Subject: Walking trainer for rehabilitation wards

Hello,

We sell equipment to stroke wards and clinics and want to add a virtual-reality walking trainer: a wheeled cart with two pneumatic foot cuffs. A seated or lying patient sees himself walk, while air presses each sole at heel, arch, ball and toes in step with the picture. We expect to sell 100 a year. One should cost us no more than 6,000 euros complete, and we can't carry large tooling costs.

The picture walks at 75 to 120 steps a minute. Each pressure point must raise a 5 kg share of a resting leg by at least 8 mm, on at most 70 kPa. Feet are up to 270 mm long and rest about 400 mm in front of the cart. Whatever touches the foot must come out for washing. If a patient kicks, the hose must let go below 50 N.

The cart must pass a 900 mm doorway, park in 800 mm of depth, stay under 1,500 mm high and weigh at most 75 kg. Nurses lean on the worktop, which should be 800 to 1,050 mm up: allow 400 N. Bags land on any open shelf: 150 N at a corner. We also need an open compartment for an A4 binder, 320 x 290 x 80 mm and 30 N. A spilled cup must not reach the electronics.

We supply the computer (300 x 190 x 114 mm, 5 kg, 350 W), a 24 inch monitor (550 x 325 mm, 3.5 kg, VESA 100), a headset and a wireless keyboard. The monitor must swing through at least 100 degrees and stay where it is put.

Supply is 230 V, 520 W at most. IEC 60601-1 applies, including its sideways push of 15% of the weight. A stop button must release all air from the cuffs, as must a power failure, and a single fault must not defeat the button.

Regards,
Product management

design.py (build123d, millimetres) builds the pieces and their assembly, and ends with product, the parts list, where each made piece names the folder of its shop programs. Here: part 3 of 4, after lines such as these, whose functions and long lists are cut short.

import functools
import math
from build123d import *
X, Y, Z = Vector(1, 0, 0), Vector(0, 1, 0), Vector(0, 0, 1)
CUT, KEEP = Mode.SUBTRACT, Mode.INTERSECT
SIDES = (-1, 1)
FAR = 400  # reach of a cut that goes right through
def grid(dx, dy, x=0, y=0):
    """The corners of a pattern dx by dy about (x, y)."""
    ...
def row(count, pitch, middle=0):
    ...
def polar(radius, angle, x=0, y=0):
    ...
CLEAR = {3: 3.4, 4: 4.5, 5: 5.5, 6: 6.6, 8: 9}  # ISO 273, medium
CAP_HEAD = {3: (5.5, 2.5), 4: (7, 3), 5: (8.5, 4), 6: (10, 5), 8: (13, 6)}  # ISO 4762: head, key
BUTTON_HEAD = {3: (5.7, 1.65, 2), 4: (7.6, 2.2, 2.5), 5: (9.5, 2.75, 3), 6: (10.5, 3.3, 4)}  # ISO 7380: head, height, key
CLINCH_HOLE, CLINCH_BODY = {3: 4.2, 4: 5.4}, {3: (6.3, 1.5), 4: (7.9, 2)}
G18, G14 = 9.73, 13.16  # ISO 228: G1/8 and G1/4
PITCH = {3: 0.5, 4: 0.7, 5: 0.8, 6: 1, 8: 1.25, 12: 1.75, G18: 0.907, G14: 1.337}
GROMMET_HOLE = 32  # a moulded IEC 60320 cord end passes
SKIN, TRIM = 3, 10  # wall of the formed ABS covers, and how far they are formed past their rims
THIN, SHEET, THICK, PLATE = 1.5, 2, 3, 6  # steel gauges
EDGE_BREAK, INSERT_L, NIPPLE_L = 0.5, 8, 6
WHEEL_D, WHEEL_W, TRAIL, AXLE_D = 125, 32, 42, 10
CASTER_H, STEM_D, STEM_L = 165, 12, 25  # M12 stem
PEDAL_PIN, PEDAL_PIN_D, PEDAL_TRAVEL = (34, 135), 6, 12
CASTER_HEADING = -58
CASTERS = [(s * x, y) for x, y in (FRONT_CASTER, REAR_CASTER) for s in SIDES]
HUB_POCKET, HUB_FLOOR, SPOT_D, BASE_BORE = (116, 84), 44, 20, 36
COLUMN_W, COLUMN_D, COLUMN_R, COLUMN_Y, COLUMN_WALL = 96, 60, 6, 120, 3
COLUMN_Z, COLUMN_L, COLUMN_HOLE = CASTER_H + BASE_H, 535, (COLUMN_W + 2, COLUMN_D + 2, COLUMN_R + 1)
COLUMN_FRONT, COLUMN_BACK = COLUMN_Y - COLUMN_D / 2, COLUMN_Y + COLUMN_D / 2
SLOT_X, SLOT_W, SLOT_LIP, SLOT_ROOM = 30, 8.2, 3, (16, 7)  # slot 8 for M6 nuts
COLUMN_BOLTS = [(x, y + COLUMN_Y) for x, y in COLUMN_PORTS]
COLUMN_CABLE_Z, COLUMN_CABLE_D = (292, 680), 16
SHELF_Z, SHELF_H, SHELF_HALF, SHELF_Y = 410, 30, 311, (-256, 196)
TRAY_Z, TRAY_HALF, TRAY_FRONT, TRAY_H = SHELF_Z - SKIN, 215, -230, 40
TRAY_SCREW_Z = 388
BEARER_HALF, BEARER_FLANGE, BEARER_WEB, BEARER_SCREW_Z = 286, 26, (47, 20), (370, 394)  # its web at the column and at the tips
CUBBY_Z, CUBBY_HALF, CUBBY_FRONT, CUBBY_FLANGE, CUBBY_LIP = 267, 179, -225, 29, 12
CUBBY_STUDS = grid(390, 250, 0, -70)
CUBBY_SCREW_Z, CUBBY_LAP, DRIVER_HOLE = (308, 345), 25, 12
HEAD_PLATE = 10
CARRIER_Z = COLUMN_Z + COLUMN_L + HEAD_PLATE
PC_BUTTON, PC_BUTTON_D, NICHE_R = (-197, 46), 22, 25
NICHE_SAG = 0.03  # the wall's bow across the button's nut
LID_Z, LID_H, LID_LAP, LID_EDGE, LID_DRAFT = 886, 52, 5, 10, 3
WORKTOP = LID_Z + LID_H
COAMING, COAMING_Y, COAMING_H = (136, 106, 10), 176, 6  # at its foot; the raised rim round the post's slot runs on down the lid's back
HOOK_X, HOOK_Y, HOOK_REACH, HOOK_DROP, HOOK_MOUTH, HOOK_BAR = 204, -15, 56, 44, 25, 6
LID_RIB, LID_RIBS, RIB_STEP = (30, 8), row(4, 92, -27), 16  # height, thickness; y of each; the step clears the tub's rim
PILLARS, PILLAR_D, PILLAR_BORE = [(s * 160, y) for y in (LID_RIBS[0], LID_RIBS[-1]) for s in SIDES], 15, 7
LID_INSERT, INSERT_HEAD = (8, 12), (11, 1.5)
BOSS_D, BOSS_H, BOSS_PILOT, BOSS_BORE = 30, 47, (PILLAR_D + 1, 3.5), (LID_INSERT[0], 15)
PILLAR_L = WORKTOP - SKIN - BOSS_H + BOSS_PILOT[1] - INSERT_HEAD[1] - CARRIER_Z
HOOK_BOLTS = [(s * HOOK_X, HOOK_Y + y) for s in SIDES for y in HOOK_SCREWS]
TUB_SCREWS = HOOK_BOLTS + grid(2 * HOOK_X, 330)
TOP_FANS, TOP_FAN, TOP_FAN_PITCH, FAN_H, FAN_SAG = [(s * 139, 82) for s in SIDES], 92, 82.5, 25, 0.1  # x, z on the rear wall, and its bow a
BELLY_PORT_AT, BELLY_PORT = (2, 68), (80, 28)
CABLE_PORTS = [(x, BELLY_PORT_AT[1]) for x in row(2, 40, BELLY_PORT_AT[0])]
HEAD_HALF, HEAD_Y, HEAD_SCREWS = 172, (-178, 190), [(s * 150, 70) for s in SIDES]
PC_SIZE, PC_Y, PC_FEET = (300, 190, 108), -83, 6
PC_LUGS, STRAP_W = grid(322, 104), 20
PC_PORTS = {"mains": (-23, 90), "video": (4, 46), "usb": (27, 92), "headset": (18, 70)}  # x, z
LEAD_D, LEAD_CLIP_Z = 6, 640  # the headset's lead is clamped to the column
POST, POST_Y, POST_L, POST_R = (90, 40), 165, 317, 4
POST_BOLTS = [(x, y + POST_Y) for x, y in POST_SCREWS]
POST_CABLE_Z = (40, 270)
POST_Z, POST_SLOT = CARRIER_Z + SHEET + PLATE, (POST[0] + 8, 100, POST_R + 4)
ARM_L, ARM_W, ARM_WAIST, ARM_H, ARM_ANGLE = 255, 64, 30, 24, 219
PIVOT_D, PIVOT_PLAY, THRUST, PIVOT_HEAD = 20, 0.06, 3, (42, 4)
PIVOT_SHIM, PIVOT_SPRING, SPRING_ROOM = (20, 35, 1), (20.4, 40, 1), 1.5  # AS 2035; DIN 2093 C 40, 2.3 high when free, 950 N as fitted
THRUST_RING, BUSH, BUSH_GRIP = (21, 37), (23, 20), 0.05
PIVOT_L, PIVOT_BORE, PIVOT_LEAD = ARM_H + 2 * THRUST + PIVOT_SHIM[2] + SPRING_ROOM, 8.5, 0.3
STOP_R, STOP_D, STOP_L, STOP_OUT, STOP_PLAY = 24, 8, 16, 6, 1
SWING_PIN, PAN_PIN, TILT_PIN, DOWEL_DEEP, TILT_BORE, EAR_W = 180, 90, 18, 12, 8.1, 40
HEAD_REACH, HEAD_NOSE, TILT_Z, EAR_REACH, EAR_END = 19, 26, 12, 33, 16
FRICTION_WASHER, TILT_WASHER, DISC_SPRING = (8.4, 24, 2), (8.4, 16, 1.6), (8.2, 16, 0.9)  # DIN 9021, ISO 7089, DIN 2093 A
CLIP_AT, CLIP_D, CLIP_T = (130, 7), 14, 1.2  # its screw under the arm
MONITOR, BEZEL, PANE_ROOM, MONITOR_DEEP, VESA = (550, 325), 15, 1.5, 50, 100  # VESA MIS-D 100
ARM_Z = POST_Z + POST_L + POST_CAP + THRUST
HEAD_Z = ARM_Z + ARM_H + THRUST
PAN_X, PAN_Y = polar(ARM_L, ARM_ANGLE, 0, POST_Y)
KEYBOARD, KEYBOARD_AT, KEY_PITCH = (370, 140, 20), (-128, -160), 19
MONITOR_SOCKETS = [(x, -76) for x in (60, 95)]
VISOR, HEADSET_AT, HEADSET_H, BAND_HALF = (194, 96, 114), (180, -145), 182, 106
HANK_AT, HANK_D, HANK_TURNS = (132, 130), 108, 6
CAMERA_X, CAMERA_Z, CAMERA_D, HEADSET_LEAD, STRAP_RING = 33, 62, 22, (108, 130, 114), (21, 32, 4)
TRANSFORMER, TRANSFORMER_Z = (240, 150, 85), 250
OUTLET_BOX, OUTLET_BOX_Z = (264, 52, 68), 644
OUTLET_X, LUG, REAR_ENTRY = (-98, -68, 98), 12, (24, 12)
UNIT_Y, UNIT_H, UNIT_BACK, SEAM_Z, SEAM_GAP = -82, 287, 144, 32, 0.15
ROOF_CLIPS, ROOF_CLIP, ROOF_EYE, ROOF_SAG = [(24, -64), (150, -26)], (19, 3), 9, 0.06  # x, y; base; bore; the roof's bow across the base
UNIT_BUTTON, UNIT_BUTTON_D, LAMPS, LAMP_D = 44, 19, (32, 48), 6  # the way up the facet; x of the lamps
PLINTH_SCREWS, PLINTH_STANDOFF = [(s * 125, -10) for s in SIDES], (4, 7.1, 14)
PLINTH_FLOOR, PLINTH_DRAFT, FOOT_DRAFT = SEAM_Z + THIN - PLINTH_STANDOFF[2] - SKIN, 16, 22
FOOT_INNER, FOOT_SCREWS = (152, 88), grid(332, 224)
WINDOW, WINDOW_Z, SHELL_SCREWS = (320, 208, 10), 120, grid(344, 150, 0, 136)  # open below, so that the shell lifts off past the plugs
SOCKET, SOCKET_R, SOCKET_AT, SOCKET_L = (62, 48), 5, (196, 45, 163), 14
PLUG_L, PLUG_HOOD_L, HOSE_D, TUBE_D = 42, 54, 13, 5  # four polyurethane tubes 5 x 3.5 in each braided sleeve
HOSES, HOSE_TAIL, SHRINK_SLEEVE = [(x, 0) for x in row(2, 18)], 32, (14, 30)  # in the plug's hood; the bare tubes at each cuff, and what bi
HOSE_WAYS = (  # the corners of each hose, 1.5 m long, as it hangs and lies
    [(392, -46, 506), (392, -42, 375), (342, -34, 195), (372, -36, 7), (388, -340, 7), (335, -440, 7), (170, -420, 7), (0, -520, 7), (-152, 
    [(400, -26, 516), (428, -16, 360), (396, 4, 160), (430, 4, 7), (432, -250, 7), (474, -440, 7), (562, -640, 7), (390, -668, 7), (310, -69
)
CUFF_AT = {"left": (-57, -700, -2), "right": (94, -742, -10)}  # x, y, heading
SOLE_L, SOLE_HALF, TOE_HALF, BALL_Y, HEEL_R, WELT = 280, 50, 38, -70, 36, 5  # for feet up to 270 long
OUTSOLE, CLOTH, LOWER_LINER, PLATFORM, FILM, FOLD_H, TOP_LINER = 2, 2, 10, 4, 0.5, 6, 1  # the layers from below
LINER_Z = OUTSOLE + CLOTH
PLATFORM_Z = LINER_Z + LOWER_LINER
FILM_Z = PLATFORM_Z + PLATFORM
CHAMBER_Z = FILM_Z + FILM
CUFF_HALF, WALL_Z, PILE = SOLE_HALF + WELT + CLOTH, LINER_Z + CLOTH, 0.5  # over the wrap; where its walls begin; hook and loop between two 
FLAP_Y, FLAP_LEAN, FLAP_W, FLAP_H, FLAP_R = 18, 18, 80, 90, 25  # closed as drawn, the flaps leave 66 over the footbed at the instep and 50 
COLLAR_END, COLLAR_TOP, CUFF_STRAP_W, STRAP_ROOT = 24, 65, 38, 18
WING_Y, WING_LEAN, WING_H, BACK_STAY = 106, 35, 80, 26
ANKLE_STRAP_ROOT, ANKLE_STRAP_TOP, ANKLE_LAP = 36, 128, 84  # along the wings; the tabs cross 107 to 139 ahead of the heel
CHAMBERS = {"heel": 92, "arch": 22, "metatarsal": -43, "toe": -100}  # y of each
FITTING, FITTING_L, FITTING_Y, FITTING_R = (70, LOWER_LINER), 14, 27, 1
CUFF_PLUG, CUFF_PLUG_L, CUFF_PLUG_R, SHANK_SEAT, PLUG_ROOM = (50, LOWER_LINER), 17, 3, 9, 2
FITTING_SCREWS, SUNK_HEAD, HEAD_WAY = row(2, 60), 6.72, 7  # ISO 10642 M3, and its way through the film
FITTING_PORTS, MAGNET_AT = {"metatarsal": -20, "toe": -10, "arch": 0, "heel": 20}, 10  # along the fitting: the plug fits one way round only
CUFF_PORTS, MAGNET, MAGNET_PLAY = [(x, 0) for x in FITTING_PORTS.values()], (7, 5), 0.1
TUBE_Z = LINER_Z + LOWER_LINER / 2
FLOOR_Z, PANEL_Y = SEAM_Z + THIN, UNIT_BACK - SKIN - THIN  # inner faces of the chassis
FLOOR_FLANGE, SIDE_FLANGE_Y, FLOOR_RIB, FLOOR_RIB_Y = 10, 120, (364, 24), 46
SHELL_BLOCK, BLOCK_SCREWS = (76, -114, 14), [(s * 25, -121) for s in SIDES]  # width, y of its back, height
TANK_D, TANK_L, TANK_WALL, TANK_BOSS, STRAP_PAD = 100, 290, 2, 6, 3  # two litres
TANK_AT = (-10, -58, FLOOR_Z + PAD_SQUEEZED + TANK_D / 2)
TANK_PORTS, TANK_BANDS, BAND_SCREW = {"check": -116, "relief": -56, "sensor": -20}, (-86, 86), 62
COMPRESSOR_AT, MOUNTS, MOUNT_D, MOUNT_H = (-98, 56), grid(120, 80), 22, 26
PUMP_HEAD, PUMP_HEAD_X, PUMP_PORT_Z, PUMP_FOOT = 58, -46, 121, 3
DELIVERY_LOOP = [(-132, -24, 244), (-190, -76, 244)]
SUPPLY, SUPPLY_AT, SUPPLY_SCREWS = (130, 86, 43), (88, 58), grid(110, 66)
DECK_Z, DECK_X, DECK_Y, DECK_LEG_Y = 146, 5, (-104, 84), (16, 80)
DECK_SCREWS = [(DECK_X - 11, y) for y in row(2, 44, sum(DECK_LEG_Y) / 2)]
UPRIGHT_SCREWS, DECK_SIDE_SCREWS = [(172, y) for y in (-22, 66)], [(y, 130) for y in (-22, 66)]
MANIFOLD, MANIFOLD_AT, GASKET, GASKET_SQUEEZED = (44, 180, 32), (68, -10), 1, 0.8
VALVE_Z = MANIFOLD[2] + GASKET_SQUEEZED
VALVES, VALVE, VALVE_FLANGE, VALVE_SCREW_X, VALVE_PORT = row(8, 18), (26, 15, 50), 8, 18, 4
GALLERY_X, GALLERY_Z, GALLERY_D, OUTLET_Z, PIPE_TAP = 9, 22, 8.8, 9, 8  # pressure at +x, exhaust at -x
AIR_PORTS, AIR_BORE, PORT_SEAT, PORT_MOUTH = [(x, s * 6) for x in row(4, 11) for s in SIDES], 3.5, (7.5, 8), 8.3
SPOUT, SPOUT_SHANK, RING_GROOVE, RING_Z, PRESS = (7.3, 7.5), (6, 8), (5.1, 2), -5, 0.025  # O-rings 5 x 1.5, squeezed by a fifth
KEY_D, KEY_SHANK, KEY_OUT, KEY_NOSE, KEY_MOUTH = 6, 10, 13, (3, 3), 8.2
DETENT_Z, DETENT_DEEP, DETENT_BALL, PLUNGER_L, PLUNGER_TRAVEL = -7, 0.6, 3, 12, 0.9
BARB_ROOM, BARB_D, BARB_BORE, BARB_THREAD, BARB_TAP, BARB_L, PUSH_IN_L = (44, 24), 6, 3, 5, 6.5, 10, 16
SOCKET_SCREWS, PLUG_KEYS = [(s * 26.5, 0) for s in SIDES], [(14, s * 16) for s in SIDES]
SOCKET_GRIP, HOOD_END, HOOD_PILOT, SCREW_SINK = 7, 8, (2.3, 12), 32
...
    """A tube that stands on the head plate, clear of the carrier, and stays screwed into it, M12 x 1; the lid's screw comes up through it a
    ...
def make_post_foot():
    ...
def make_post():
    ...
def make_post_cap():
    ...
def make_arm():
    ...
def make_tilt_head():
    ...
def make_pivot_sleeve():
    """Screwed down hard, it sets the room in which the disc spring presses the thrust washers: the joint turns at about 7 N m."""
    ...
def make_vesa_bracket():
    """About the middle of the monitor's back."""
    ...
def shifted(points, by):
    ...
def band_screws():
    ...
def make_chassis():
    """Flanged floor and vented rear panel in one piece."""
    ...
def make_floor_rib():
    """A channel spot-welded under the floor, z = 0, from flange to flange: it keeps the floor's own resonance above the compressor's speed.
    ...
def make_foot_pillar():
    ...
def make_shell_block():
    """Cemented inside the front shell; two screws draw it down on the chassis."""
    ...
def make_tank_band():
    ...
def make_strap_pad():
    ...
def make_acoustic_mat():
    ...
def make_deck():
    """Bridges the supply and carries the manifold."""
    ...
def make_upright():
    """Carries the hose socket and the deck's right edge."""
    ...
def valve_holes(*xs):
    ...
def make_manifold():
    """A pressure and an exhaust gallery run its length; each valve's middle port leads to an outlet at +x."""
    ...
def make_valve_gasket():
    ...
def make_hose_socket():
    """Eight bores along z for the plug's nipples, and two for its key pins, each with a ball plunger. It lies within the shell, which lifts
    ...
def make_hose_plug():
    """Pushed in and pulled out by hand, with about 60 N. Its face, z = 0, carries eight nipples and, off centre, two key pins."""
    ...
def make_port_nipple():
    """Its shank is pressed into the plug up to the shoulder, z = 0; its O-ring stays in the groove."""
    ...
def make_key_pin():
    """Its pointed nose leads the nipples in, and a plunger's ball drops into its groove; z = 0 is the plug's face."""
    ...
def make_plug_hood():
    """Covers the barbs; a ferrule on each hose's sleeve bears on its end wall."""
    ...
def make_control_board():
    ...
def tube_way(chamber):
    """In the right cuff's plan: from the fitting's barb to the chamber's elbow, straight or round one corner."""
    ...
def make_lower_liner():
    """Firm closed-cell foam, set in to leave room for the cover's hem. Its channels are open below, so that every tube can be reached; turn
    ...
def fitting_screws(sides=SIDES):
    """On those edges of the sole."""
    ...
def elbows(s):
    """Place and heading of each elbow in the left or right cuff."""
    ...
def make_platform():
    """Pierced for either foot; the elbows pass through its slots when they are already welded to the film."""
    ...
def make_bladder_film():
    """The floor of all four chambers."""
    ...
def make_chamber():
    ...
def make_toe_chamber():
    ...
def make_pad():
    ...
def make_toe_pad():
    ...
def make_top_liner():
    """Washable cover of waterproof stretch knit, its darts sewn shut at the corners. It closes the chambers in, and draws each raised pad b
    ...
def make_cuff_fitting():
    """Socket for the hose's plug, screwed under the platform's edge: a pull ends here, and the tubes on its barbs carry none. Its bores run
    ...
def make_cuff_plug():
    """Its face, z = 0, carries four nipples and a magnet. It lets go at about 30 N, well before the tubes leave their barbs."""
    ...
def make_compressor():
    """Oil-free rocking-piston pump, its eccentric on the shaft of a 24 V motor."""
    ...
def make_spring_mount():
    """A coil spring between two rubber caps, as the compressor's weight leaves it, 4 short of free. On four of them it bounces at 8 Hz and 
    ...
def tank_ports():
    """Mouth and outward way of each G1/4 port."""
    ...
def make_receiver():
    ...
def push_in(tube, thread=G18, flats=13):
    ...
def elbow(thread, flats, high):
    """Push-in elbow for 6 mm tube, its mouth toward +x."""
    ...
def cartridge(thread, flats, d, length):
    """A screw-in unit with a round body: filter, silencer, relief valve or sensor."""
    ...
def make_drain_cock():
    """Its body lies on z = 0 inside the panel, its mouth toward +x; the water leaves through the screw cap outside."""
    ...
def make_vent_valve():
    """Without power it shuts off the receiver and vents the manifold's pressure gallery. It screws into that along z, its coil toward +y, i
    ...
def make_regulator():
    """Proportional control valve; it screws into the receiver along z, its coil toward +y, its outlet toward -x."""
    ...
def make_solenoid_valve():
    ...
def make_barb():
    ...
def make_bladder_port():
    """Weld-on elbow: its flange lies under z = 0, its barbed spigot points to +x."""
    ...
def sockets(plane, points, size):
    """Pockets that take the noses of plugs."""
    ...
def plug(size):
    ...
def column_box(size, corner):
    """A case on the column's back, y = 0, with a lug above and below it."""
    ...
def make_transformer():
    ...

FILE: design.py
def make_outlet_box():
    with BuildPart() as case:
        column_box(OUTLET_BOX, 20)
        sockets(level(PLUG_IN), [(x, OUTLET_BOX[1] / 2) for x in OUTLET_X], MAINS_PLUG)
        drill([(0, 0, COLUMN_CABLE_Z[1] - OUTLET_BOX_Z)], Y, *REAR_ENTRY)
    return case.part


def make_computer():
    """It breathes in through its floor and out through its top, and has four lugs to screw it down."""
    w, d, h = PC_SIZE
    with BuildPart() as case:
        pads(front(d / 2), [(0, PC_FEET + h / 2)], w, h, 4, d)
        rods(grid(w - 50, d - 50), Z, 20, PC_FEET)
        for name, point in PC_PORTS.items():
            sockets(front(d / 2 - PLUG_IN), [point], MAINS_PLUG if name == "mains" else DATA_PLUG)
        pads(level(PC_FEET + h), [(x, 0) for x in row(20, 12)], 7, 100, 3.5, -2, CUT)
        pads(level(PC_FEET), [(x, 0) for x in row(16, 12)], 7, 100, 3.5, 2, CUT)
        pads(level(0), PC_LUGS, 26, STRAP_W, 3, SHEET)
        for x, y in PC_LUGS:
            block(math.copysign(w / 2 - SHEET, x), math.copysign(w / 2, x), y - 7, y + 7, 0, 2 * PC_FEET)
        pierce(PC_LUGS, CLEAR[5])
    return case.part


def fan(size, pitch):
    with BuildPart() as frame:
        pads(level(0), [(0, 0)], size, size, 5, FAN_H)
        pierce([(0, 0)], size - 4)
        pierce(grid(pitch, pitch), CLEAR[4])
        rods([(0, 0, 0)], Z, 0.4 * size, FAN_H - 2)
        with Locations((0, 0, 1.5)), PolarLocations(0, 2, 45, 180):
            Box(size, 4, 3)
        with Locations((0, 0, FAN_H / 2 + 1)), PolarLocations(0.3 * size, 7):
            Box(0.3 * size, 20, 1.2, rotation=(40, 0, 0))
    return frame.part


def make_power_supply():
    w, d, h = SUPPLY
    with BuildPart() as case:
        pads(level(0), [(0, 0)], w, d, 2, h)
        drill(SUPPLY_SCREWS, Z, 4, 6)
        pads(level(h), [(x, 14) for x in row(10, 10)], 4, 40, 2, -1, CUT)
    return case.part


def make_mains_inlet():
    """Its flange lies on z = 0, outside the panel."""
    with BuildPart() as inlet:
        pads(level(0), [(0, 0)], INLET[0] + 4, INLET_PITCH + 10, 8, 2)
        pads(level(0), [(0, 0)], *INLET, 1, -INLET_DEEP)
        sockets(level(2), [(0, 0)], MAINS_PLUG)
        pads(level(2), [(s * 19, 0) for s in SIDES], 9, 20, 1, 1.5)
        pierce([(0, s * INLET_PITCH / 2) for s in SIDES], CLEAR[3])
    return inlet.part


def make_usb_socket():
    """Its ears lie under z = 0, inside the panel."""
    with BuildPart() as socket:
        pads(level(0), [(0, 0)], USB_PITCH + 9, 10, 5, -6)
        pads(level(THIN), [(0, 0)], *USB, 1, -THIN - USB_DEEP)
        sockets(level(THIN), [(0, 0)], DATA_PLUG)
        pierce([(s * USB_PITCH / 2, 0) for s in SIDES], 3)
    return socket.part


def push_button(d):
    r = d / 2
    with BuildPart() as button:
        turned([(0, -BUTTON_L), (r - 2, -BUTTON_L), (r - 2, -16), (r, -16), (r, 0), (r + 2, 0), (r + 1, 2), (r - 2, 2), (r - 2, 1), (r - 3, 1), (r - 3, 2.5), (0, 2.5)])
    return button.part


def make_lamp():
    with BuildPart() as lamp:
        turned([(0, -LAMP_L), (LAMP_D / 2, -LAMP_L), (LAMP_D / 2, 0), (4, 0), (4, 2, 1.5), (0, 2)])
    return lamp.part


def make_earth_lug():
    with BuildPart() as lug:
        pads(level(0), [(5, 0)], 18, 8, 4, LUG_T)
        rods([(8, 0, 2.5)], X, 4.5, LUG_L - 8)
        pierce([(0, 0)], 4.3)
    return lug.part


def grommet(hole, wall):
    r = hole / 2
    with BuildPart() as ring:
        turned([(r - 3, -2), (r + 3, -2), (r + 3, 0), (r, 0), (r, wall), (r + 1.2, wall), (r, wall + 2), (r - 3, wall + 2)])
    return ring.part


# ---------------------------------------------------------------- Bought: fasteners


@functools.cache
def cap_screw(d, length):
    head, key = CAP_HEAD[d]
    with BuildPart() as screw:
        turned([(0, -length), (0.4 * d, -length), (d / 2, 0.1 * d - length), (d / 2, 0), (head / 2, 0), (head / 2, d), (0, d)])
        hexagon(key, d / 2, d, CUT)
    return screw.part


@functools.cache
def button_screw(d, length):
    head, high, key = BUTTON_HEAD[d]
    with BuildPart() as screw:
        turned([(0, -length), (0.4 * d, -length), (d / 2, 0.1 * d - length), (d / 2, 0), (head / 2, 0), (head / 2, 0.25 * high), (0.3 * head, high), (0, high)])
        hexagon(key, 0.3 * high, high, CUT)
    return screw.part


def make_sunk_screw():
    with BuildPart() as screw:
        turned([(0, -10), (1.2, -10), (1.5, -9.7), (1.5, 1.5 - SUNK_HEAD / 2), (SUNK_HEAD / 2, 0), (0, 0)])
        hexagon(2, -1.1, 0, CUT)
    return screw.part


def make_tapping_screw():
    with BuildPart() as screw:
        turned([(0, -19), (0.3, -19), (1.45, -16.7), (1.45, 0), (2.75, 0), (2.75, 1.4), (1.8, 2.4), (0, 2.4)])
    return screw.part


@functools.cache
def ring(bore, outside, high):
    """Washers and standoffs; with no bore, studs."""
    with BuildPart() as piece:
        turned([(bore / 2, 0), (outside / 2, 0), (outside / 2, high), (bore / 2, high)])
    return piece.part


@functools.cache
def nut(d, flats, high, collar=0):
    with BuildPart() as piece:
        hexagon(flats, 0, high)
        rods([(0, 0, 0)], Z, flats - 0.6, high + collar)
        pierce([(0, 0)], d)
    return piece.part


@functools.cache
def clinch_nut(d):
    body, high = CLINCH_BODY[d]
    with BuildPart() as piece:
        turned([(d / 2, -0.9), (CLINCH_HOLE[d] / 2, -0.9), (CLINCH_HOLE[d] / 2, 0), (body / 2, 0), (body / 2, high), (d / 2, high)])
    return piece.part


def insert(d):
    with BuildPart() as piece:
        turned([(d / 2, 0), (d / 2 + 0.5, 0), (d / 2 + 0.5, -INSERT_L), (d / 2, -INSERT_L)])
    return piece.part


def make_lid_insert():
    """The face of its head, z = 0, bears on the pillar, so that the screw's preload doesn't pass through the plastic."""
    with BuildPart() as piece:
        for size in (INSERT_HEAD, LID_INSERT):
            rods([(0, 0, 0)], Z, *size)
        pierce([(0, 0)], 6)
    return piece.part


def make_pivot_spring():
    """As fitted: its inner edge bears on z = 0 and its rim under the sleeve's flange."""
    bore, rim, t = PIVOT_SPRING
    with BuildPart() as spring:
        turned([(bore / 2, 0), (rim / 2, SPRING_ROOM - t), (rim / 2, SPRING_ROOM), (bore / 2, t)])
    return spring.part


def dowel(d):
    with BuildPart() as pin:
        rods([(0, 0, 0)], Z, d, STOP_L)
        chamfer(pin.edges().filter_by(GeomType.CIRCLE), d / 10)
    return pin.part


def cable_clip(d, screw):
    """P-clip on z = 0, its screw at the origin, its loop toward +y."""
    r = d / 2 + CLIP_T
    with BuildPart() as clip:
        block(-6, 6, -6, CLIP_D, 0, 2 * CLIP_T)
        rods([(-6, CLIP_D, r)], X, 2 * r, 12)
        drill([(-6, CLIP_D, r)], X, d, 12)
        pierce([(0, 0)], CLEAR[screw])
    return clip.part

def make_roof_clip():
    """Cable-tie mount on z = 0 with its tie, whose eye lies along x."""
    wide, high = ROOF_CLIP
    with BuildPart() as clip:
        pads(level(0), [(0, 0)], wide, wide, 2, high)
        for d, mode in ((ROOF_EYE + 2 * CLIP_T, Mode.ADD), (ROOF_EYE, CUT)):
            rods([(-2, 0, high + ROOF_EYE / 2 + 0.5)], X, d, 4, mode)
    return clip.part


def make_ball_plunger():
    """The tip of its sprung ball lies at the origin."""
    with BuildPart() as plunger:
        rods([(0, 0, PLUNGER_TRAVEL)], Z, 5, PLUNGER_L)
        with Locations((0, 0, DETENT_BALL / 2)):
            Sphere(DETENT_BALL / 2)
        hexagon(2.5, PLUNGER_L - 1, FAR, CUT)
    return plunger.part


def make_magnet():
    with BuildPart() as magnet:
        rods([(0, 0, 0)], Z, *MAGNET)
        chamfer(magnet.edges().filter_by(GeomType.CIRCLE), 0.2)
    return magnet.part


def make_port_seal():
    with BuildPart() as seal:
        Torus(3.25, 0.75)
    return seal.part


def make_slot_nut():
    """M6 nut for slot 8; z = 0 is the column's face."""
    with BuildPart() as piece:
        pads(level(-SLOT_LIP), [(0, 0)], 13.5, 20, 1, -6)
        pads(level(-SLOT_LIP), [(0, 0)], 7.8, 20, 1, 1.5)
        pierce([(0, 0)], 6)
    return piece.part


# ---------------------------------------------------------------- Places

UNIT, TOP = Pos(0, UNIT_Y, SHELF_Z), Pos(0, 0, CARRIER_Z)
SWIVELS = [Pos(x, y, 0) * Rot(0, 0, CASTER_HEADING) for x, y in CASTERS]
AXLES = [swivel * facing((TRAIL, 0, WHEEL_D / 2), Y) for swivel in SWIVELS]
PEDALS = [swivel * Pos(PEDAL_PIN[0], 0, PEDAL_PIN[1]) for swivel in SWIVELS]
PIVOTS = [Pos(0, POST_Y, ARM_Z - THRUST), Pos(PAN_X, PAN_Y, HEAD_Z - THRUST)]
TILT_AXIS = Pos(PAN_X, PAN_Y - HEAD_REACH, HEAD_Z + TILT_Z)
ARM = Pos(0, POST_Y, ARM_Z) * Rot(0, 0, ARM_ANGLE)
CLIP = ARM * facing((*CLIP_AT, 0), -Z)
CHEEKS = [TILT_AXIS * facing(X * s * ARM_W / 2, X * s) for s in SIDES]
EARS = [cheek * Pos(0, 0, FRICTION_WASHER[2] + THICK) for cheek in CHEEKS]
TILT_SEATS = [EARS[0], EARS[1] * Pos(0, 0, DISC_SPRING[2])]
SCREEN = TILT_AXIS * Pos(0, -EAR_REACH - THICK, 0)
HEADSET, COMPUTER = Pos(*HEADSET_AT, WORKTOP), TOP * Pos(0, PC_Y, SHEET)
LEAD_CLIP = facing((SLOT_X, COLUMN_FRONT, LEAD_CLIP_Z), -Y, Z)
TANK, PUMP = UNIT * Pos(TANK_AT), UNIT * Pos(*COMPRESSOR_AT, FLOOR_Z + MOUNT_H)
TANK_MOUTHS = {name: TANK * facing(*port) for name, port in tank_ports().items()}
BLOCK, HOSE_SOCKET = UNIT * Pos(*MANIFOLD_AT, DECK_Z), UNIT * facing(SOCKET_AT, X)
HOSE_PLUG = HOSE_SOCKET * Pos(0, 0, SOCKET_L)
GALLERY_ENDS = {(s, end): BLOCK * facing((s * GALLERY_X, end * MANIFOLD[1] / 2, GALLERY_Z), Y * end) for s in SIDES for end in SIDES}
CONTROL_BOARD = UNIT * facing((BOARD_AT[0], PANEL_Y + THIN - STANDOFF_L, BOARD_AT[1]), -Y)
MAINS_INLET, USB_SOCKET = (UNIT * facing((x, PANEL_Y + THIN, z), Y) for x, z in (INLET_AT, USB_AT))
DRAIN = UNIT * facing((DRAIN_AT[0], PANEL_Y, DRAIN_AT[1]), -Y, -X)
FASCIA = UNIT * Location(facet()) * Pos(0, UNIT_BUTTON, 0)
EARTHS = [UNIT * facing((UNIT_EARTH[0], PANEL_Y, UNIT_EARTH[1]), -Y, -Z), TOP * Pos(*TOP_EARTH, SHEET) * Rot(0, 0, 180)]
CUFFS = [Pos(x, y, 0) * Rot(0, 0, heading) for x, y, heading in CUFF_AT.values()]
CUFF_PLUGS = [cuff * facing((s * SOLE_HALF, FITTING_Y, TUBE_Z), X * s) for s, cuff in zip(SIDES, CUFFS)]
NIPPLES = [plug * Pos(port) for plug, ports in ((HOSE_PLUG, AIR_PORTS), *[(plug, CUFF_PORTS) for plug in CUFF_PLUGS]) for port in ports]
INSTEPS = [cuff * Pos(0, FLAP_Y, WALL_Z) * Rot(FLAP_LEAN, 0, 0) * Pos(0, 0, FLAP_H + 2 * CLOTH + PILE) for cuff in CUFFS]
ANKLES = [cuff * Pos(0, WING_Y, WALL_Z) * Rot(WING_LEAN, 0, 0) * Pos(0, -CUFF_STRAP_W / 2, ANKLE_STRAP_TOP) for cuff in CUFFS]
TUBE_MOUTHS = [plug * Pos(0, 0, CUFF_PLUG_L + BARB_L) for plug in CUFF_PLUGS]
# Where each hose's sleeve ends; the left cuff's bare tubes turn toward its heel.
SLEEVE_MOUTHS = [TUBE_MOUTHS[0] * Pos(42, 0, 22) * Rot(0, 90, 0), TUBE_MOUTHS[1] * Pos(0, 0, HOSE_TAIL)]
BOX_OUTLETS = [facing((x, COLUMN_BACK + OUTLET_BOX[1] / 2, OUTLET_BOX_Z), -Z) for x in OUTLET_X]
PC_SOCKETS = {name: COMPUTER * facing((x, PC_SIZE[1] / 2, z), Y) for name, (x, z) in PC_PORTS.items()}
SCREEN_SOCKETS = [SCREEN * facing((x, 0, z), Y) for x, z in MONITOR_SOCKETS]
SLOT_FIXINGS = [facing((s * SLOT_X, y, z), way) for y, way, heights in (
    (COLUMN_BACK, Y, (TRANSFORMER_Z - LUG, TRANSFORMER_Z + TRANSFORMER[2] + LUG, OUTLET_BOX_Z - LUG, OUTLET_BOX_Z + OUTLET_BOX[2] + LUG)),
    (COLUMN_FRONT, -Y, (TRAY_SCREW_Z, *CUBBY_SCREW_Z)), (COLUMN_BACK, Y, BEARER_SCREW_Z)) for z in heights for s in SIDES]


def copies(piece, places, rise=0):
    """The piece at each place, moved by rise along that place's z."""
    return [place * Pos(0, 0, rise) * piece for place in places]


def spots(frame, points, z, way=Z):
    return [frame * facing((x, y, z), way) for x, y in points]


def on_panel(points, y, way):
    """Places on the unit's rear panel, y behind its inner face."""
    return [UNIT * facing((x, PANEL_Y + y, z), way) for x, z in points]


def sole_layers(z, thick):
    """A flat layer of the sole is turned over for the left cuff."""
    return [CUFFS[0] * Pos(0, 0, z + thick) * Rot(0, 180, 0), CUFFS[1] * Pos(0, 0, z)]


def chamber_places(*which):
    return [cuff * Pos(0, CHAMBERS[name], CHAMBER_Z) for cuff in CUFFS for name in which]


# ---------------------------------------------------------------- Tubes and cables


def at(place, x=0, y=0, z=0):
    return (place * Pos(x, y, z)).position


def out_of(place, start, run, x=0, y=0):
    """Two points on a place's z: where a cable starts, and its first corner."""
    return [at(place, x, y, start), at(place, x, y, start + run)]


def into(place, start, run, x=0, y=0):
    return out_of(place, start, run, x, y)[::-1]


def within(place, *points):
    return [at(place, *point) for point in points]


def cable(d, corners, finish="black rubber", carried=()):
    """A cable along straight runs, each corner rounded as widely as its neighbours allow; carried names the bodies of its last corners."""
    corners = [Vector(corner) for corner in corners]
    bodies = [*["cart"] * (len(corners) - len(carried)), *carried]
    runs = [b - a for a, b in zip(corners, corners[1:])]
    needs = [0, *[math.tan(math.radians(a.get_angle(b)) / 2) + 1e-6 for a, b in zip(runs, runs[1:])], 0]
    through = [(bodies[0], corners[0], runs[0])]
    for k, (before, after) in enumerate(zip(runs, runs[1:]), 1):
        reach = needs[k] * min(before.length / (needs[k - 1] + needs[k]), after.length / (needs[k] + needs[k + 1]))
        through += [(bodies[k], corners[k] - before.normalized() * reach, before), (bodies[k], corners[k] + after.normalized() * reach, after)]
    through.append((bodies[-1], corners[-1], runs[-1]))
    through = [b for a, b in zip([None, *through], through) if not a or (b[1] - a[1]).length > 0.5]
    return {"d": d, "finish": finish, "through": [[body, list(point), list(way.normalized())] for body, point, way in through]}


def air_lines():
    """Compressor to receiver to manifold, and eight channels from there to the chambers."""
    blue, clear = "#3f7fd0 plastic", "#d5d8d8 plastic"
    check, feed, regulator = TANK_MOUTHS["check"], GALLERY_ENDS[1, -1], TANK_MOUTHS["outlet"]
    outlet = PUMP * facing((PUMP_HEAD_X, -PUMP_HEAD / 2, PUMP_PORT_Z), -Y)
    start, end = at(regulator, -REGULATOR_PORT[0], 0, REGULATOR_PORT[1]), at(feed, PUSH_IN_L, 0, FEED_H)
    lines = [
        # A slack loop of soft tube lets the compressor rock freely.
        cable(SUPPLY_TUBE, out_of(outlet, PUSH_IN_L, 28) + within(UNIT, *DELIVERY_LOOP) + within(check, (-PUSH_IN_L - 48, 0, CHECK_H), (-PUSH_IN_L, 0, CHECK_H)), blue),
        cable(SUPPLY_TUBE, [start, (start.X, end.Y, start.Z), (start.X, end.Y, end.Z), end], blue),
        # The drain's tube starts on the receiver's floor.
        cable(SUPPLY_TUBE, within(TANK, (-70, 0, TANK_WALL + 4 - TANK_D / 2), (-120, 0, 0)) + out_of(TANK_MOUTHS["drain"], -12, PUSH_IN_L + 12)
              + within(UNIT, (DRAIN_X, *TANK_AT[1:]), (DRAIN_X, PANEL_Y - DRAIN_H, DRAIN_AT[1])) + [at(DRAIN, PUSH_IN_L, 0, DRAIN_H)], blue),
    ]
    strands = grid(TUBE_D, TUBE_D)
    for k, (y, port) in enumerate(zip(VALVES, AIR_PORTS)):
        valve = BLOCK * facing((MANIFOLD[0] / 2, y, OUTLET_Z), X)
        lines.append(cable(TUBE_D, out_of(valve, PUSH_IN_L, 14) + into(HOSE_SOCKET, -BARB_L, -14, *port), blue))
        strand = shifted(sorted(strands), HOSES[k // 4])[k % 4]
        lines.append(cable(TUBE_D, out_of(HOSE_PLUG, PLUG_L + BARB_L, 8, *port) + into(HOSE_PLUG, SLEEVE_END, -8, *strand), clear))
    for s, cuff, fitting, mouth, run, hose, way in zip(SIDES, CUFFS, TUBE_MOUTHS, SLEEVE_MOUTHS, (HOSE_TAIL * 0.4, HOSE_TAIL / 3), HOSES, HOSE_WAYS):
        lines.append(cable(HOSE_D, out_of(HOSE_PLUG, SLEEVE_END, FERRULE[2] + HOOD_END, *hose) + [at(HOSE_PLUG, *hose, SLEEVE_END + 67)] + way + into(mouth, SHRINK_SLEEVE[1], 16)))
        # Adhesive-lined shrink tube binds the sleeve's end to its four tubes, which so share a pull evenly.
        lines.append(cable(SHRINK_SLEEVE[0], out_of(mouth, 0, SHRINK_SLEEVE[1])))
        for (chamber, port), strand in zip(FITTING_PORTS.items(), sorted(strands)):
            lines.append(cable(TUBE_D, out_of(mouth, 0, -run, *strand) + into(fitting, 0, run, port), clear))
            lines.append(cable(TUBE_D, [at(cuff, s * x, y, TUBE_Z) for x, y in tube_way(chamber)], clear))
    return lines


def unit_wiring(clips):
    def board(point, run):
        return into(CONTROL_BOARD, BOARD_T + 7, run, *BOARD_PLUGS.get(point, point))

    def via(*points):
        return within(UNIT, *points)

    def under_roof(y, z):
        """Through both clips, off the middle of their eyes by y and z; then a loop, so that the shell lifts 100 and a hand reaches the plugs."""
        rise = ROOF_CLIP[1] + ROOF_EYE / 2 + 0.5 + z
        return [at(clip, along, y, rise) for clip in clips for along in (-20, 0, 20)] + via((176 + y, 24, 212 - z), (170 + y, 72, 256 - z))

    supply = UNIT * Pos(*SUPPLY_AT, FLOOR_Z)
    fan_side = UNIT * facing((UNIT_FAN_AT[0] + UNIT_FAN / 2, PANEL_Y - FAN_H / 2, UNIT_FAN_AT[1] + 45), X)
    leads = [
        cable(5, out_of(MAINS_INLET, -INLET_DEEP, -40, 10) + into(supply, SUPPLY[2], 27, 55, -2)),
        cable(2.5, out_of(MAINS_INLET, -INLET_DEEP, -14, -12) + via((40, 112, 78), (24, 134, 78)) + within(EARTHS[0], (LUG_L, 0, 2.5)), "#b5c92b plastic"),
        cable(5, out_of(supply, SUPPLY[2], 70, -45, 40) + board("power", 14), "#b02020 plastic"),
        cable(5, within(PUMP, (60, 0, 71), (60, 0, 112)) + via((-10, 92, 158)) + board("compressor", 18), "#b02020 plastic"),
        cable(3, out_of(fan_side, 0, 10) + via((-12, 100, 195), (17, 96, 207)) + board("fan", 0)[:1]),
        cable(3, out_of(TANK_MOUTHS["sensor"], SENSOR_L, 16) + board("sensor", 50)),
        cable(3, within(TANK_MOUTHS["outlet"], (-11, 45, REGULATOR_PORT[1]), (-22, 120, REGULATOR_PORT[1])) + via((162, 85, 190)) + board("regulator", 14)),
        cable(3, [at(GALLERY_ENDS[1, 1], CUFF_SENSOR[0] / 2, 0, CUFF_SENSOR[1] - 6)] + board("cuff sensor", 22)),
        cable(2.5, [at(GALLERY_ENDS[1, -1], 9, 30, FEED_H)] + via((125, -110, 205)) + board("vent", 20)),
        cable(3, out_of(USB_SOCKET, -USB_DEEP, -20) + board("usb", 24)),
        cable(4.5, out_of(FASCIA, -BUTTON_L, -18) + via((-42, -88, 216), (-42, -92, 256)) + under_roof(-2.2, 0) + board("stop", 30)),  # four cores, two for each contact
        *[cable(3, out_of(FASCIA, -LAMP_L, -12, x) + under_roof(2, s * 1.6) + board("lamps", 40)) for x, s in zip(LAMPS, SIDES)],
    ]
    for y, point in zip(VALVES, VALVE_PLUGS):
        coil = BLOCK * Pos(0, y, VALVE_Z)
        lane = via((BOARD_AT[0] + point[0], y + MANIFOLD_AT[1] + 24, 245))
        leads.append(cable(2.5, out_of(coil, VALVE[2], 16) + lane + board(point, 14)))
    return leads


def cart_wiring(button, fans):
    port_y, box_y, post_y, entry = BELLY_PORT_AT[1], COLUMN_BACK + OUTLET_BOX[1] / 2, POST_Y + 10, COLUMN_BACK + REAR_ENTRY[1]
    mouth, (low, high) = POST_Y - POST[1] / 2 + 4, (POST_Z + z for z in POST_CABLE_Z)

    def from_computer(name):
        start = at(PC_SOCKETS[name], z=PLUG_OUT)
        return [start, (start.X, port_y, start.Z), (start.X, port_y, 730)]

    def up_the_post(x, socket):
        """Through the post and the arm's clip, with slack for the swing and a hanging loop for pan and tilt."""
        loop = CLIP_D / 2 + CLIP_T
        through_clip = within(CLIP, *[(along, CLIP_D + x, loop) for along in (-42, -8, 8, 60)], (52, CLIP_D + 3 * x, 125))
        return [(x, mouth, low), (x, post_y, low), (x, post_y, high), (x, mouth, high), (x, 104, high), *through_clip, at(socket, 0, 75, PLUG_OUT + 30), *into(socket, PLUG_OUT, 30)]

    to_monitor = [*["arm"] * 5, *["monitor"] * 3]
    clamped = within(LEAD_CLIP, *[(along, CLIP_D, LEAD_D / 2 + CLIP_T) for along in (50, 8, -8, -50)])
    # The headset's spare lead lies coiled on the shelf behind the unit
    hank = [(*polar(HANK_D / math.sqrt(2), 90 * k - 45, *HANK_AT), SHELF_Z + 3.5 + 1.6 * k) for k in range(4 * HANK_TURNS)]
    return [
        cable(7, [(0, y, z) for s, z in zip(SIDES, COLUMN_CABLE_Z) for y in (COLUMN_Y - 12, COLUMN_BACK - 6, entry)[::s]]),
        cable(7, from_computer("mains") + [(-14, 76, 680), (-14, 76, 540), (OUTLET_X[0], 76, 540), (OUTLET_X[0], box_y, 540), at(BOX_OUTLETS[0], z=PLUG_OUT)]),
        cable(7, [at(BOX_OUTLETS[1], z=PLUG_OUT), (OUTLET_X[1], box_y, 515), (OUTLET_X[1], 76, 515), (2, 76, 515), (2, 76, 680), (-13, port_y, 730), (-13, port_y, low),
                  (-3, 120, low), *up_the_post(-3, SCREEN_SOCKETS[0])], carried=to_monitor),
        cable(6, [at(PC_SOCKETS["video"], z=PLUG_OUT), *up_the_post(3.6, SCREEN_SOCKETS[1])], carried=to_monitor),
        cable(7, out_of(BOX_OUTLETS[2], PLUG_OUT, 90) + into(MAINS_INLET, PLUG_OUT + 2, 60)),
        cable(4, from_computer("usb") + [(90, 78, 680), (90, 110, 620), (66, 130, 570)] + into(USB_SOCKET, PLUG_OUT, 45)),
        cable(LEAD_D, from_computer("headset") + [*clamped, (192, 72, 560), *hank, (214, 84, 452), (214, 84, 580), (262, 76, 640), (318, 60, 750), (340, 60, 840), (304, 60, 950),
                                            at(HEADSET, HEADSET_LEAD[0], 200, HEADSET_LEAD[2]), at(HEADSET, *HEADSET_LEAD)], carried=["headset"] * 2),
        cable(3, within(EARTHS[1], (LUG_L, 0, 2.5), (LUG_L + 20, 0, 2.5)) + [(50, port_y, 800), (21, port_y + 6, 800), (21, port_y + 6, 740), (70, 80, 735), (70, box_y, 735),
                                                                            (70, box_y, OUTLET_BOX_Z + OUTLET_BOX[2])], "#b5c92b plastic"),
        cable(3, out_of(button, -BUTTON_L, -24) + within(COMPUTER, (-PC_SIZE[0] / 2, -30, PC_BUTTON[1] - SHEET))),
        *[cable(3, [at(COMPUTER, x, PC_SIZE[1] / 2, z - TOP_FAN / 2), at(place, 0, TOP_FAN / 2 - 1, FAN_H)]) for (x, z), place in zip(TOP_FANS, fans)],
    ]


# ---------------------------------------------------------------- Words of the parts list


def made(name, material, finish, **more):
    return {name: {"folder": name.lower().replace(" ", "_"), "material": material, "finish": finish, **more}}


def bought(name, what, finish, material, grams, *threads):
    return {name: {"bought": what, "finish": finish, "material": material, "grams": grams, "threads": [thread for some in threads for thread in some]}}


def thread(male, d, mouths, way, length, pitch=None):
    pitch = pitch or PITCH[d]
    return [{"male": male, "d": d, "pitch": pitch, "from": list(Vector(mouth)), "to": list(Vector(mouth) + way * length)} for mouth in mouths]


def tapped(d, mouths, way, length, pitch=None):
    return thread(False, d, mouths, way, length, pitch)


def spigot(d, length=NIPPLE_L, pitch=None):
    return thread(True, d, [(0, 0, 0)], -Z, length, pitch)


def names(piece, last, first=1):
    return [f"{piece}-{k}" for k in range(first, last + 1)]


def put(way, travel, *what):
    return {"put": [name for some in what for name in ([some] if isinstance(some, str) else some)], "from": list(way), "travel": travel}


def group(name, first, *steps):
    return {"group": name, "steps": [{"put": [first] if isinstance(first, str) else first}, *steps]}


def axis_of(place):
    return place.z_axis.direction


def hinge(name, on, moves, place, axis, **more):
    return {"name": name, "type": "hinge", "on": on, "moves": moves, "at": list(place.position), "axis": list(axis), **more}


if __name__ == "__main__":
    pc_button = TOP * Location(button_seat())
    roof_clips = [UNIT * seat for seat in roof_seats()]
    top_fans = [TOP * Location(seat) * facing((0, 0, -SKIN), -Z) for seat in fan_seats()]
    fan_bolts = [bolt for place in top_fans for bolt in spots(place, grid(TOP_FAN_PITCH, TOP_FAN_PITCH), 0)]
    assembly = Compound(children=[
        Pos(0, 0, CASTER_H) * make_base(),  # Base-1
        *copies(make_caster_stem(), SWIVELS),  # Caster stem
        *copies(make_caster_hood(), SWIVELS),  # Caster hood
        *copies(make_caster_axle(), AXLES),  # Caster axle
        *copies(make_caster_wheel(), AXLES),  # Caster wheel
        *copies(make_caster_pedal(), PEDALS),  # Caster pedal
        Pos(0, COLUMN_Y, COLUMN_Z) * make_column(),  # Column-1
        *copies(cap_screw(8, 35), spots(Pos(), COLUMN_BOLTS, CASTER_H + HUB_FLOOR, -Z)),  # Base screw
        *copies(grommet(COLUMN_CABLE_D, COLUMN_WALL), [facing((0, COLUMN_BACK, z), -Y) for z in COLUMN_CABLE_Z]),  # Column grommet
        *copies(make_slot_nut(), [*SLOT_FIXINGS, LEAD_CLIP * Rot(0, 0, 90)]),  # Slot nut
        *copies(button_screw(6, 10), SLOT_FIXINGS, SHEET),  # Slot screw
        LEAD_CLIP * cable_clip(LEAD_D, 6),  # Lead clip-1
        LEAD_CLIP * Pos(0, 0, 2 * CLIP_T) * button_screw(6, 10),  # Slot screw-19
        Pos(0, COLUMN_BACK, TRANSFORMER_Z) * make_transformer(),  # Transformer-1
        Pos(0, COLUMN_BACK, OUTLET_BOX_Z) * make_outlet_box(),  # Outlet box-1
        Pos(0, 0, TRAY_Z) * make_shelf_tray(),  # Shelf tray-1
        Pos(0, COLUMN_BACK, TRAY_Z) * make_shelf_bearer(),  # Shelf bearer-1
        Pos(0, 0, SHELF_Z - SHELF_H) * make_shelf_skin(),  # Shelf skin-1
        Pos(0, 0, CUBBY_Z) * make_cubby(),  # Cubby-1
        facing((0, COLUMN_FRONT, CUBBY_Z), -Y) * make_cubby_back(),  # Cubby back-1
        *copies(ring(0, 5, 12), spots(Pos(), CUBBY_STUDS, TRAY_Z, -Z)),  # Cubby stud
        *copies(nut(5, 8, 4.7, 1.5), spots(Pos(), CUBBY_STUDS, TRAY_Z - SHEET - THIN, -Z)),  # Cubby nut

        TOP * make_carrier(),  # Carrier-1
        TOP * Pos(0, 0, -HEAD_PLATE) * make_head_plate(),  # Head plate-1
        *copies(button_screw(6, 12), spots(TOP, HEAD_SCREWS, SHEET)),  # Head plate screw
        *copies(cap_screw(8, 30), spots(TOP, COLUMN_BOLTS, SHEET)),  # Column screw
        *copies(clinch_nut(4), spots(TOP, TUB_SCREWS, SHEET)),  # Carrier nut
        TOP * make_tub(),  # Tub-1
        TOP * Pos(HOOK_X, HOOK_Y, -SKIN) * make_right_hook(),  # Right hook-1
        TOP * Pos(-HOOK_X, HOOK_Y, -SKIN) * make_left_hook(),  # Left hook-1
        *copies(button_screw(4, 10), [TOP * facing((x, y, -SKIN - THICK * ((x, y) in HOOK_BOLTS)), -Z) for x, y in TUB_SCREWS]),  # Tub screw
        *copies(grommet(GROMMET_HOLE, SHEET), spots(TOP, CABLE_PORTS, 0) + [facing((0, POST_Y - POST[1] / 2, POST_Z + z), Y) for z in POST_CABLE_Z]),  # Grommet
        COMPUTER * make_computer(),  # Computer-1
        COMPUTER * make_intake_seal(),  # Intake seal-1
        *copies(button_screw(5, 12), spots(COMPUTER, PC_LUGS, SHEET)),  # Computer screw
        *copies(fan(TOP_FAN, TOP_FAN_PITCH), top_fans),  # Computer fan
        *copies(button_screw(4, 35), [bolt * facing((0, 0, -SKIN), -Z) for bolt in fan_bolts]),  # Rear fan screw
        *copies(nut(4, 7, 3.2, 1.8), fan_bolts, FAN_H),  # Rear fan nut
        pc_button * push_button(PC_BUTTON_D),  # Computer button-1
        pc_button * Pos(0, 0, -SKIN - NICHE_SAG - 3) * nut(PC_BUTTON_D, 25, 3),  # Computer button nut-1
        Pos(0, 0, LID_Z) * make_lid(),  # Lid-1
        *copies(make_lid_rib(), [facing((0, y - LID_RIB[1] / 2, WORKTOP - SKIN), Y) for y in LID_RIBS]),  # Lid rib
        *copies(make_lid_spar(), [facing((x + LID_RIB[1] / 2, 0, WORKTOP - SKIN), -X) for x, _ in PILLARS[:2]]),  # Lid spar
        *copies(make_lid_boss(), spots(Pos(), PILLARS, WORKTOP - SKIN - BOSS_H)),  # Lid boss
        *copies(make_lid_insert(), spots(TOP, PILLARS, PILLAR_L)),  # Lid insert
        *copies(make_lid_pillar(), spots(TOP, PILLARS, 0)),  # Lid pillar
        *copies(cap_screw(6, 140), spots(TOP, PILLARS, -HEAD_PLATE, -Z)),  # Lid screw

        Pos(0, POST_Y, POST_Z - PLATE) * make_post_foot(),  # Post foot-1
        Pos(0, POST_Y, POST_Z) * make_post(),  # Post-1
        Pos(0, POST_Y, POST_Z + POST_L) * make_post_cap(),  # Post cap-1
        *copies(cap_screw(6, 20), spots(Pos(), POST_BOLTS, POST_Z)),  # Post screw
        Pos(0, 0, WORKTOP + COAMING_H) * make_post_collar(),  # Post collar-1
        ARM * make_arm(),  # Arm-1
        CLIP * cable_clip(CLIP_D, 4),  # Cable clip-1
        CLIP * Pos(0, 0, 2 * CLIP_T) * button_screw(4, 8),  # Clip screw-1
        Pos(PAN_X, PAN_Y, HEAD_Z) * make_tilt_head(),  # Tilt head-1
        *copies(make_pivot_sleeve(), PIVOTS),  # Pivot sleeve
        *copies(ring(PIVOT_D, BUSH[0] + BUSH_GRIP, BUSH[1]), PIVOTS, THRUST + (ARM_H - BUSH[1]) / 2),  # Pivot bush
        *copies(ring(*THRUST_RING, THRUST), [pivot * Pos(0, 0, z) for pivot in PIVOTS for z in (0, THRUST + ARM_H)]),  # Thrust washer
        *copies(ring(*PIVOT_SHIM), PIVOTS, ARM_H + 2 * THRUST),  # Pivot shim
        *copies(make_pivot_spring(), PIVOTS, PIVOT_L - SPRING_ROOM),  # Pivot spring
        *copies(cap_screw(8, 55), PIVOTS, PIVOT_L + PIVOT_HEAD[1]),  # Pivot screw
        *copies(dowel(STOP_D), spots(PIVOTS[0], [polar(STOP_R, SWING_PIN)], STOP_OUT, -Z) + spots(PIVOTS[1], [polar(STOP_R, PAN_PIN)], THRUST - STOP_OUT)),  # Stop pin
        TILT_AXIS * facing((-ARM_W / 2, -TILT_PIN, 0), -X) * cap_screw(5, 10),  # Stop screw-1
        SCREEN * make_vesa_bracket(),  # Vesa bracket-1
        *copies(ring(*FRICTION_WASHER), CHEEKS),  # Friction washer
        EARS[1] * ring(*DISC_SPRING),  # Disc spring-1
        *copies(ring(*TILT_WASHER), TILT_SEATS),  # Tilt washer
        TILT_SEATS[0] * Pos(0, 0, TILT_WASHER[2]) * cap_screw(8, 90),  # Tilt screw-1
        TILT_SEATS[1] * Pos(0, 0, TILT_WASHER[2]) * nut(8, 13, 6.8, 2.4),  # Tilt nut-1
        SCREEN * make_monitor(),  # Monitor-1
        SCREEN * make_screen(),  # Screen-1
        *copies(button_screw(4, 10), [SCREEN * facing((x, THICK, z), Y) for x, z in grid(VESA, VESA)]),  # Monitor screw
        Pos(*KEYBOARD_AT, WORKTOP) * make_keyboard(),  # Keyboard-1
        HEADSET * make_visor(),  # Visor-1
        HEADSET * make_headband(),  # Headband-1
        *copies(make_camera(), [HEADSET * facing((s * CAMERA_X, 4 - VISOR[1] / 2, CAMERA_Z), -Y) for s in SIDES]),  # Camera
        *copies(plug(MAINS_PLUG), [*BOX_OUTLETS, PC_SOCKETS["mains"], MAINS_INLET * Pos(0, 0, 2), SCREEN_SOCKETS[0]]),  # Mains plug
        *copies(plug(DATA_PLUG), [PC_SOCKETS["video"], PC_SOCKETS["usb"], PC_SOCKETS["headset"], USB_SOCKET, SCREEN_SOCKETS[1]]),  # Data plug

        UNIT * make_plinth(),  # Plinth-1

        *copies(ring(*PLINTH_STANDOFF), spots(UNIT, PLINTH_SCREWS, FLOOR_Z, -Z)),  # Plinth standoff
        *copies(button_screw(4, 8), spots(UNIT, PLINTH_SCREWS, PLINTH_FLOOR, -Z)),  # Plinth screw
        UNIT * make_front_shell(),  # Front shell-1
        UNIT * Rot(0, 0, 180) * make_rear_shell(),  # Rear shell-1
        UNIT * make_seam_strip(),  # Seam strip-1
        *copies(make_roof_clip(), roof_clips),  # Roof clip
        UNIT * make_shell_block(),  # Shell block-1
        *copies(insert(4), spots(UNIT, BLOCK_SCREWS, FLOOR_Z, -Z)),  # Block insert
        *copies(button_screw(4, 8), spots(UNIT, BLOCK_SCREWS, SEAM_Z, -Z) + on_panel(SHELL_SCREWS, THIN + SKIN, Y)),  # Shell screw
        FASCIA * push_button(UNIT_BUTTON_D),  # Stop button-1
        FASCIA * Pos(0, 0, -SKIN - 3) * nut(UNIT_BUTTON_D, 22, 3),  # Stop button nut-1
        *copies(make_lamp(), [FASCIA * Pos(x, 0, 0) for x in LAMPS]),  # Lamp
        *copies(nut(LAMP_D, 9, 3), [FASCIA * Pos(x, 0, -SKIN - 3) for x in LAMPS]),  # Lamp nut
        UNIT * make_chassis(),  # Chassis-1
        UNIT * Pos(0, FLOOR_RIB_Y, SEAM_Z) * make_floor_rib(),  # Floor rib-1
        *copies(clinch_nut(4), spots(UNIT, band_screws() + DECK_SCREWS + UPRIGHT_SCREWS, SEAM_Z, -Z) + on_panel(SHELL_SCREWS, 0, -Y) + on_panel(UNIT_FAN_SCREWS, THIN, Y)),  # Chassis nut
        *copies(make_foot_pillar(), spots(UNIT, FOOT_SCREWS, SKIN)),  # Foot pillar
        *copies(button_screw(6, 12), spots(UNIT, FOOT_SCREWS, FLOOR_Z)),  # Pillar screw
        *copies(button_screw(6, 20), spots(UNIT, FOOT_SCREWS, -SKIN - SHEET, -Z)),  # Unit screw
        *copies(make_strap_pad(), spots(UNIT, shifted([(x, 0) for x in TANK_BANDS], TANK_AT), FLOOR_Z)),  # Strap pad
        *copies(make_tank_band(), spots(UNIT, shifted([(x, 0) for x in TANK_BANDS], TANK_AT), FLOOR_Z)),  # Tank band
        *copies(button_screw(4, 8), spots(UNIT, band_screws() + DECK_SCREWS, FLOOR_Z + THIN) + spots(UNIT, UPRIGHT_SCREWS, FLOOR_Z + THICK)),  # Chassis screw
        TANK * make_receiver(),  # Receiver-1
        TANK_MOUTHS["check"] * Rot(0, 0, 180) * elbow(G14, 17, CHECK_H),  # Check valve-1
        TANK_MOUTHS["relief"] * cartridge(G14, 17, 15, 40),  # Relief valve-1
        TANK_MOUTHS["sensor"] * cartridge(G14, 22, 21, SENSOR_L),  # Pressure sensor-1
        TANK_MOUTHS["drain"] * push_in(SUPPLY_TUBE, G14, 17),  # Drain fitting-1
        DRAIN * make_drain_cock(),  # Drain cock-1
        DRAIN * Pos(0, 0, -THIN - 5) * nut(G14, 17, 5),  # Drain nut-1
        TANK_MOUTHS["outlet"] * make_regulator(),  # Control valve-1
        UNIT * Pos(*COMPRESSOR_AT, FLOOR_Z) * make_acoustic_mat(),  # Acoustic mat-1
        *copies(make_spring_mount(), spots(PUMP, MOUNTS, -MOUNT_H)),  # Spring mount
        *copies(button_screw(4, 6), spots(UNIT, shifted(MOUNTS, COMPRESSOR_AT) + shifted(SUPPLY_SCREWS, SUPPLY_AT), SEAM_Z, -Z)),  # Floor screw
        PUMP * make_compressor(),  # Compressor-1
        *copies(nut(4, 7, 3.2, 1.8), spots(PUMP, MOUNTS, PUMP_FOOT)),  # Mount nut
        PUMP * facing((PUMP_HEAD_X, -PUMP_HEAD / 2, PUMP_PORT_Z), -Y) * push_in(SUPPLY_TUBE),  # Delivery fitting-1
        PUMP * facing((PUMP_HEAD_X + PUMP_HEAD / 2, 0, PUMP_PORT_Z), X) * cartridge(G18, 13, 32, 44),  # Intake filter-1
        UNIT * Pos(*SUPPLY_AT, FLOOR_Z) * make_power_supply(),  # Power supply-1
        on_panel([UNIT_FAN_AT], 0, -Y)[0] * fan(UNIT_FAN, UNIT_FAN_PITCH),  # Unit fan-1
        *copies(button_screw(4, 30), on_panel(UNIT_FAN_SCREWS, 0, -Y), FAN_H),  # Fan screw
        MAINS_INLET * make_mains_inlet(),  # Mains inlet-1
        *copies(clinch_nut(3), on_panel(INLET_SCREWS, 0, -Y)),  # Inlet nut
        USB_SOCKET * Pos(0, 0, -THIN) * make_usb_socket(),  # Usb socket-1
        *copies(button_screw(3, 6), on_panel(INLET_SCREWS, THIN + 2, Y) + on_panel(USB_SCREWS, THIN, Y)),  # Panel screw
        *copies(ring(0, 4, 12), [earth * Pos(0, 0, -t) for earth, t in zip(EARTHS, (THIN, SHEET))]),  # Earth stud
        *copies(make_earth_lug(), EARTHS),  # Earth lug
        *copies(nut(4, 7, 3.2, 1.8), EARTHS, LUG_T),  # Earth nut
        *copies(ring(3, CLINCH_HOLE[3], STANDOFF_L), spots(CONTROL_BOARD, BOARD_SCREWS, -STANDOFF_L)),  # Standoff
        CONTROL_BOARD * make_control_board(),  # Control board-1
        *copies(button_screw(3, 6), spots(CONTROL_BOARD, BOARD_SCREWS, BOARD_T)),  # Board screw
        UNIT * make_upright(),  # Upright-1
        UNIT * make_deck(),  # Deck-1
        *copies(clinch_nut(4), [UNIT * facing((SOCKET_AT[0] - THICK - THIN, y, z), -X) for y, z in DECK_SIDE_SCREWS]),  # Deck nut
        *copies(button_screw(4, 8), [UNIT * facing((SOCKET_AT[0], y, z), X) for y, z in DECK_SIDE_SCREWS]),  # Deck screw
        BLOCK * make_manifold(),  # Manifold-1
        *copies(button_screw(4, 8), spots(BLOCK, MANIFOLD_SCREWS, -THIN, -Z)),  # Manifold screw
        BLOCK * Pos(0, 0, MANIFOLD[2]) * make_valve_gasket(),  # Valve gasket-1
        *copies(make_solenoid_valve(), spots(BLOCK, valve_holes(0), VALVE_Z)),  # Solenoid valve
        *copies(cap_screw(3, 16), spots(BLOCK, valve_holes(-VALVE_SCREW_X, VALVE_SCREW_X), VALVE_Z + VALVE_FLANGE)),  # Valve screw
        *copies(push_in(TUBE_D), [BLOCK * facing((MANIFOLD[0] / 2, y, OUTLET_Z), X) for y in VALVES]),  # Outlet fitting
        GALLERY_ENDS[1, -1] * make_vent_valve(),  # Vent valve-1
        GALLERY_ENDS[1, 1] * cartridge(G18, 15, *CUFF_SENSOR),  # Cuff pressure sensor-1
        *copies(cartridge(G18, 13, 12, 22), [GALLERY_ENDS[-1, end] for end in SIDES]),  # Silencer
        *copies(clinch_nut(3), spots(HOSE_SOCKET, SOCKET_SCREWS, -THICK, -Z)),  # Socket nut
        HOSE_SOCKET * make_hose_socket(),  # Hose socket-1
        *copies(cap_screw(3, 12), spots(HOSE_SOCKET, SOCKET_SCREWS, SOCKET_GRIP)),  # Socket screw
        *copies(make_ball_plunger(), spots(HOSE_PLUG, PLUG_KEYS, DETENT_Z, X), KEY_D / 2 - DETENT_DEEP),  # Ball plunger
        *copies(make_key_pin(), spots(HOSE_PLUG, PLUG_KEYS, 0)),  # Key pin
        *copies(make_port_nipple(), NIPPLES),  # Port nipple
        *copies(make_port_seal(), NIPPLES, RING_Z),  # Port seal
        HOSE_PLUG * make_hose_plug(),  # Hose plug-1
        HOSE_PLUG * Pos(0, 0, PLUG_L) * make_plug_hood(),  # Plug hood-1
        *copies(ring(*FERRULE), spots(HOSE_PLUG, HOSES, SLEEVE_END)),  # Hose ferrule
        *copies(make_tapping_screw(), spots(HOSE_PLUG, SOCKET_SCREWS, SCREW_SINK, -Z)),  # Hood screw
        *copies(make_barb(), spots(HOSE_SOCKET, AIR_PORTS, 0, -Z) + spots(HOSE_PLUG, AIR_PORTS, PLUG_L)),  # Barb

        *copies(make_outsole(), CUFFS),  # Outsole
        *copies(make_wrap(), CUFFS),  # Wrap
        *copies(make_lower_liner(), sole_layers(LINER_Z, LOWER_LINER)),  # Lower liner
        *copies(make_cuff_fitting(), CUFF_PLUGS, -FITTING_L),  # Cuff fitting
        *copies(make_cuff_plug(), CUFF_PLUGS),  # Cuff plug
        *copies(make_barb(), [place for face in CUFF_PLUGS for place in spots(face, CUFF_PORTS, -FITTING_L, -Z) + spots(face, CUFF_PORTS, CUFF_PLUG_L)]),  # Barb
        *copies(make_magnet(), [face * facing((MAGNET_AT, 0, 0), Z * s) for face in CUFF_PLUGS for s in SIDES]),  # Magnet
        *copies(make_platform(), CUFFS, PLATFORM_Z),  # Platform
        *copies(make_sunk_screw(), [place for s, cuff in zip(SIDES, CUFFS) for place in spots(cuff, fitting_screws([s]), FILM_Z)]),  # Fitting screw
        *copies(make_bladder_film(), sole_layers(FILM_Z, FILM)),  # Bladder film
        *copies(make_bladder_port(), [cuff * Pos(x, y, FILM_Z) * Rot(0, 0, heading) for s, cuff in zip(SIDES, CUFFS) for x, y, heading in elbows(s)]),  # Bladder port
        *copies(make_chamber(), chamber_places("heel", "arch", "metatarsal")),  # Chamber
        *copies(make_toe_chamber(), chamber_places("toe")),  # Toe chamber
        *copies(make_pad(), chamber_places("heel", "arch", "metatarsal"), 2 * FILM),  # Pad
        *copies(make_toe_pad(), chamber_places("toe"), 2 * FILM),  # Toe pad
        *copies(make_top_liner(), CUFFS),  # Top liner
        *copies(make_toe_band(), CUFFS),  # Toe band
        *copies(make_vamp(), CUFFS),  # Vamp
        *copies(make_heel_collar(), CUFFS),  # Heel collar
        INSTEPS[0] * make_open_strap(),  # Open strap-1
        INSTEPS[1] * make_closed_strap(),  # Closed strap-1
        *copies(make_ankle_strap(), [ankle * Pos(0, 0, k * CLOTH) * Rot(0, 0, 180 * k) for ankle in ANKLES for k in (0, 1)]),  # Ankle strap
    ])
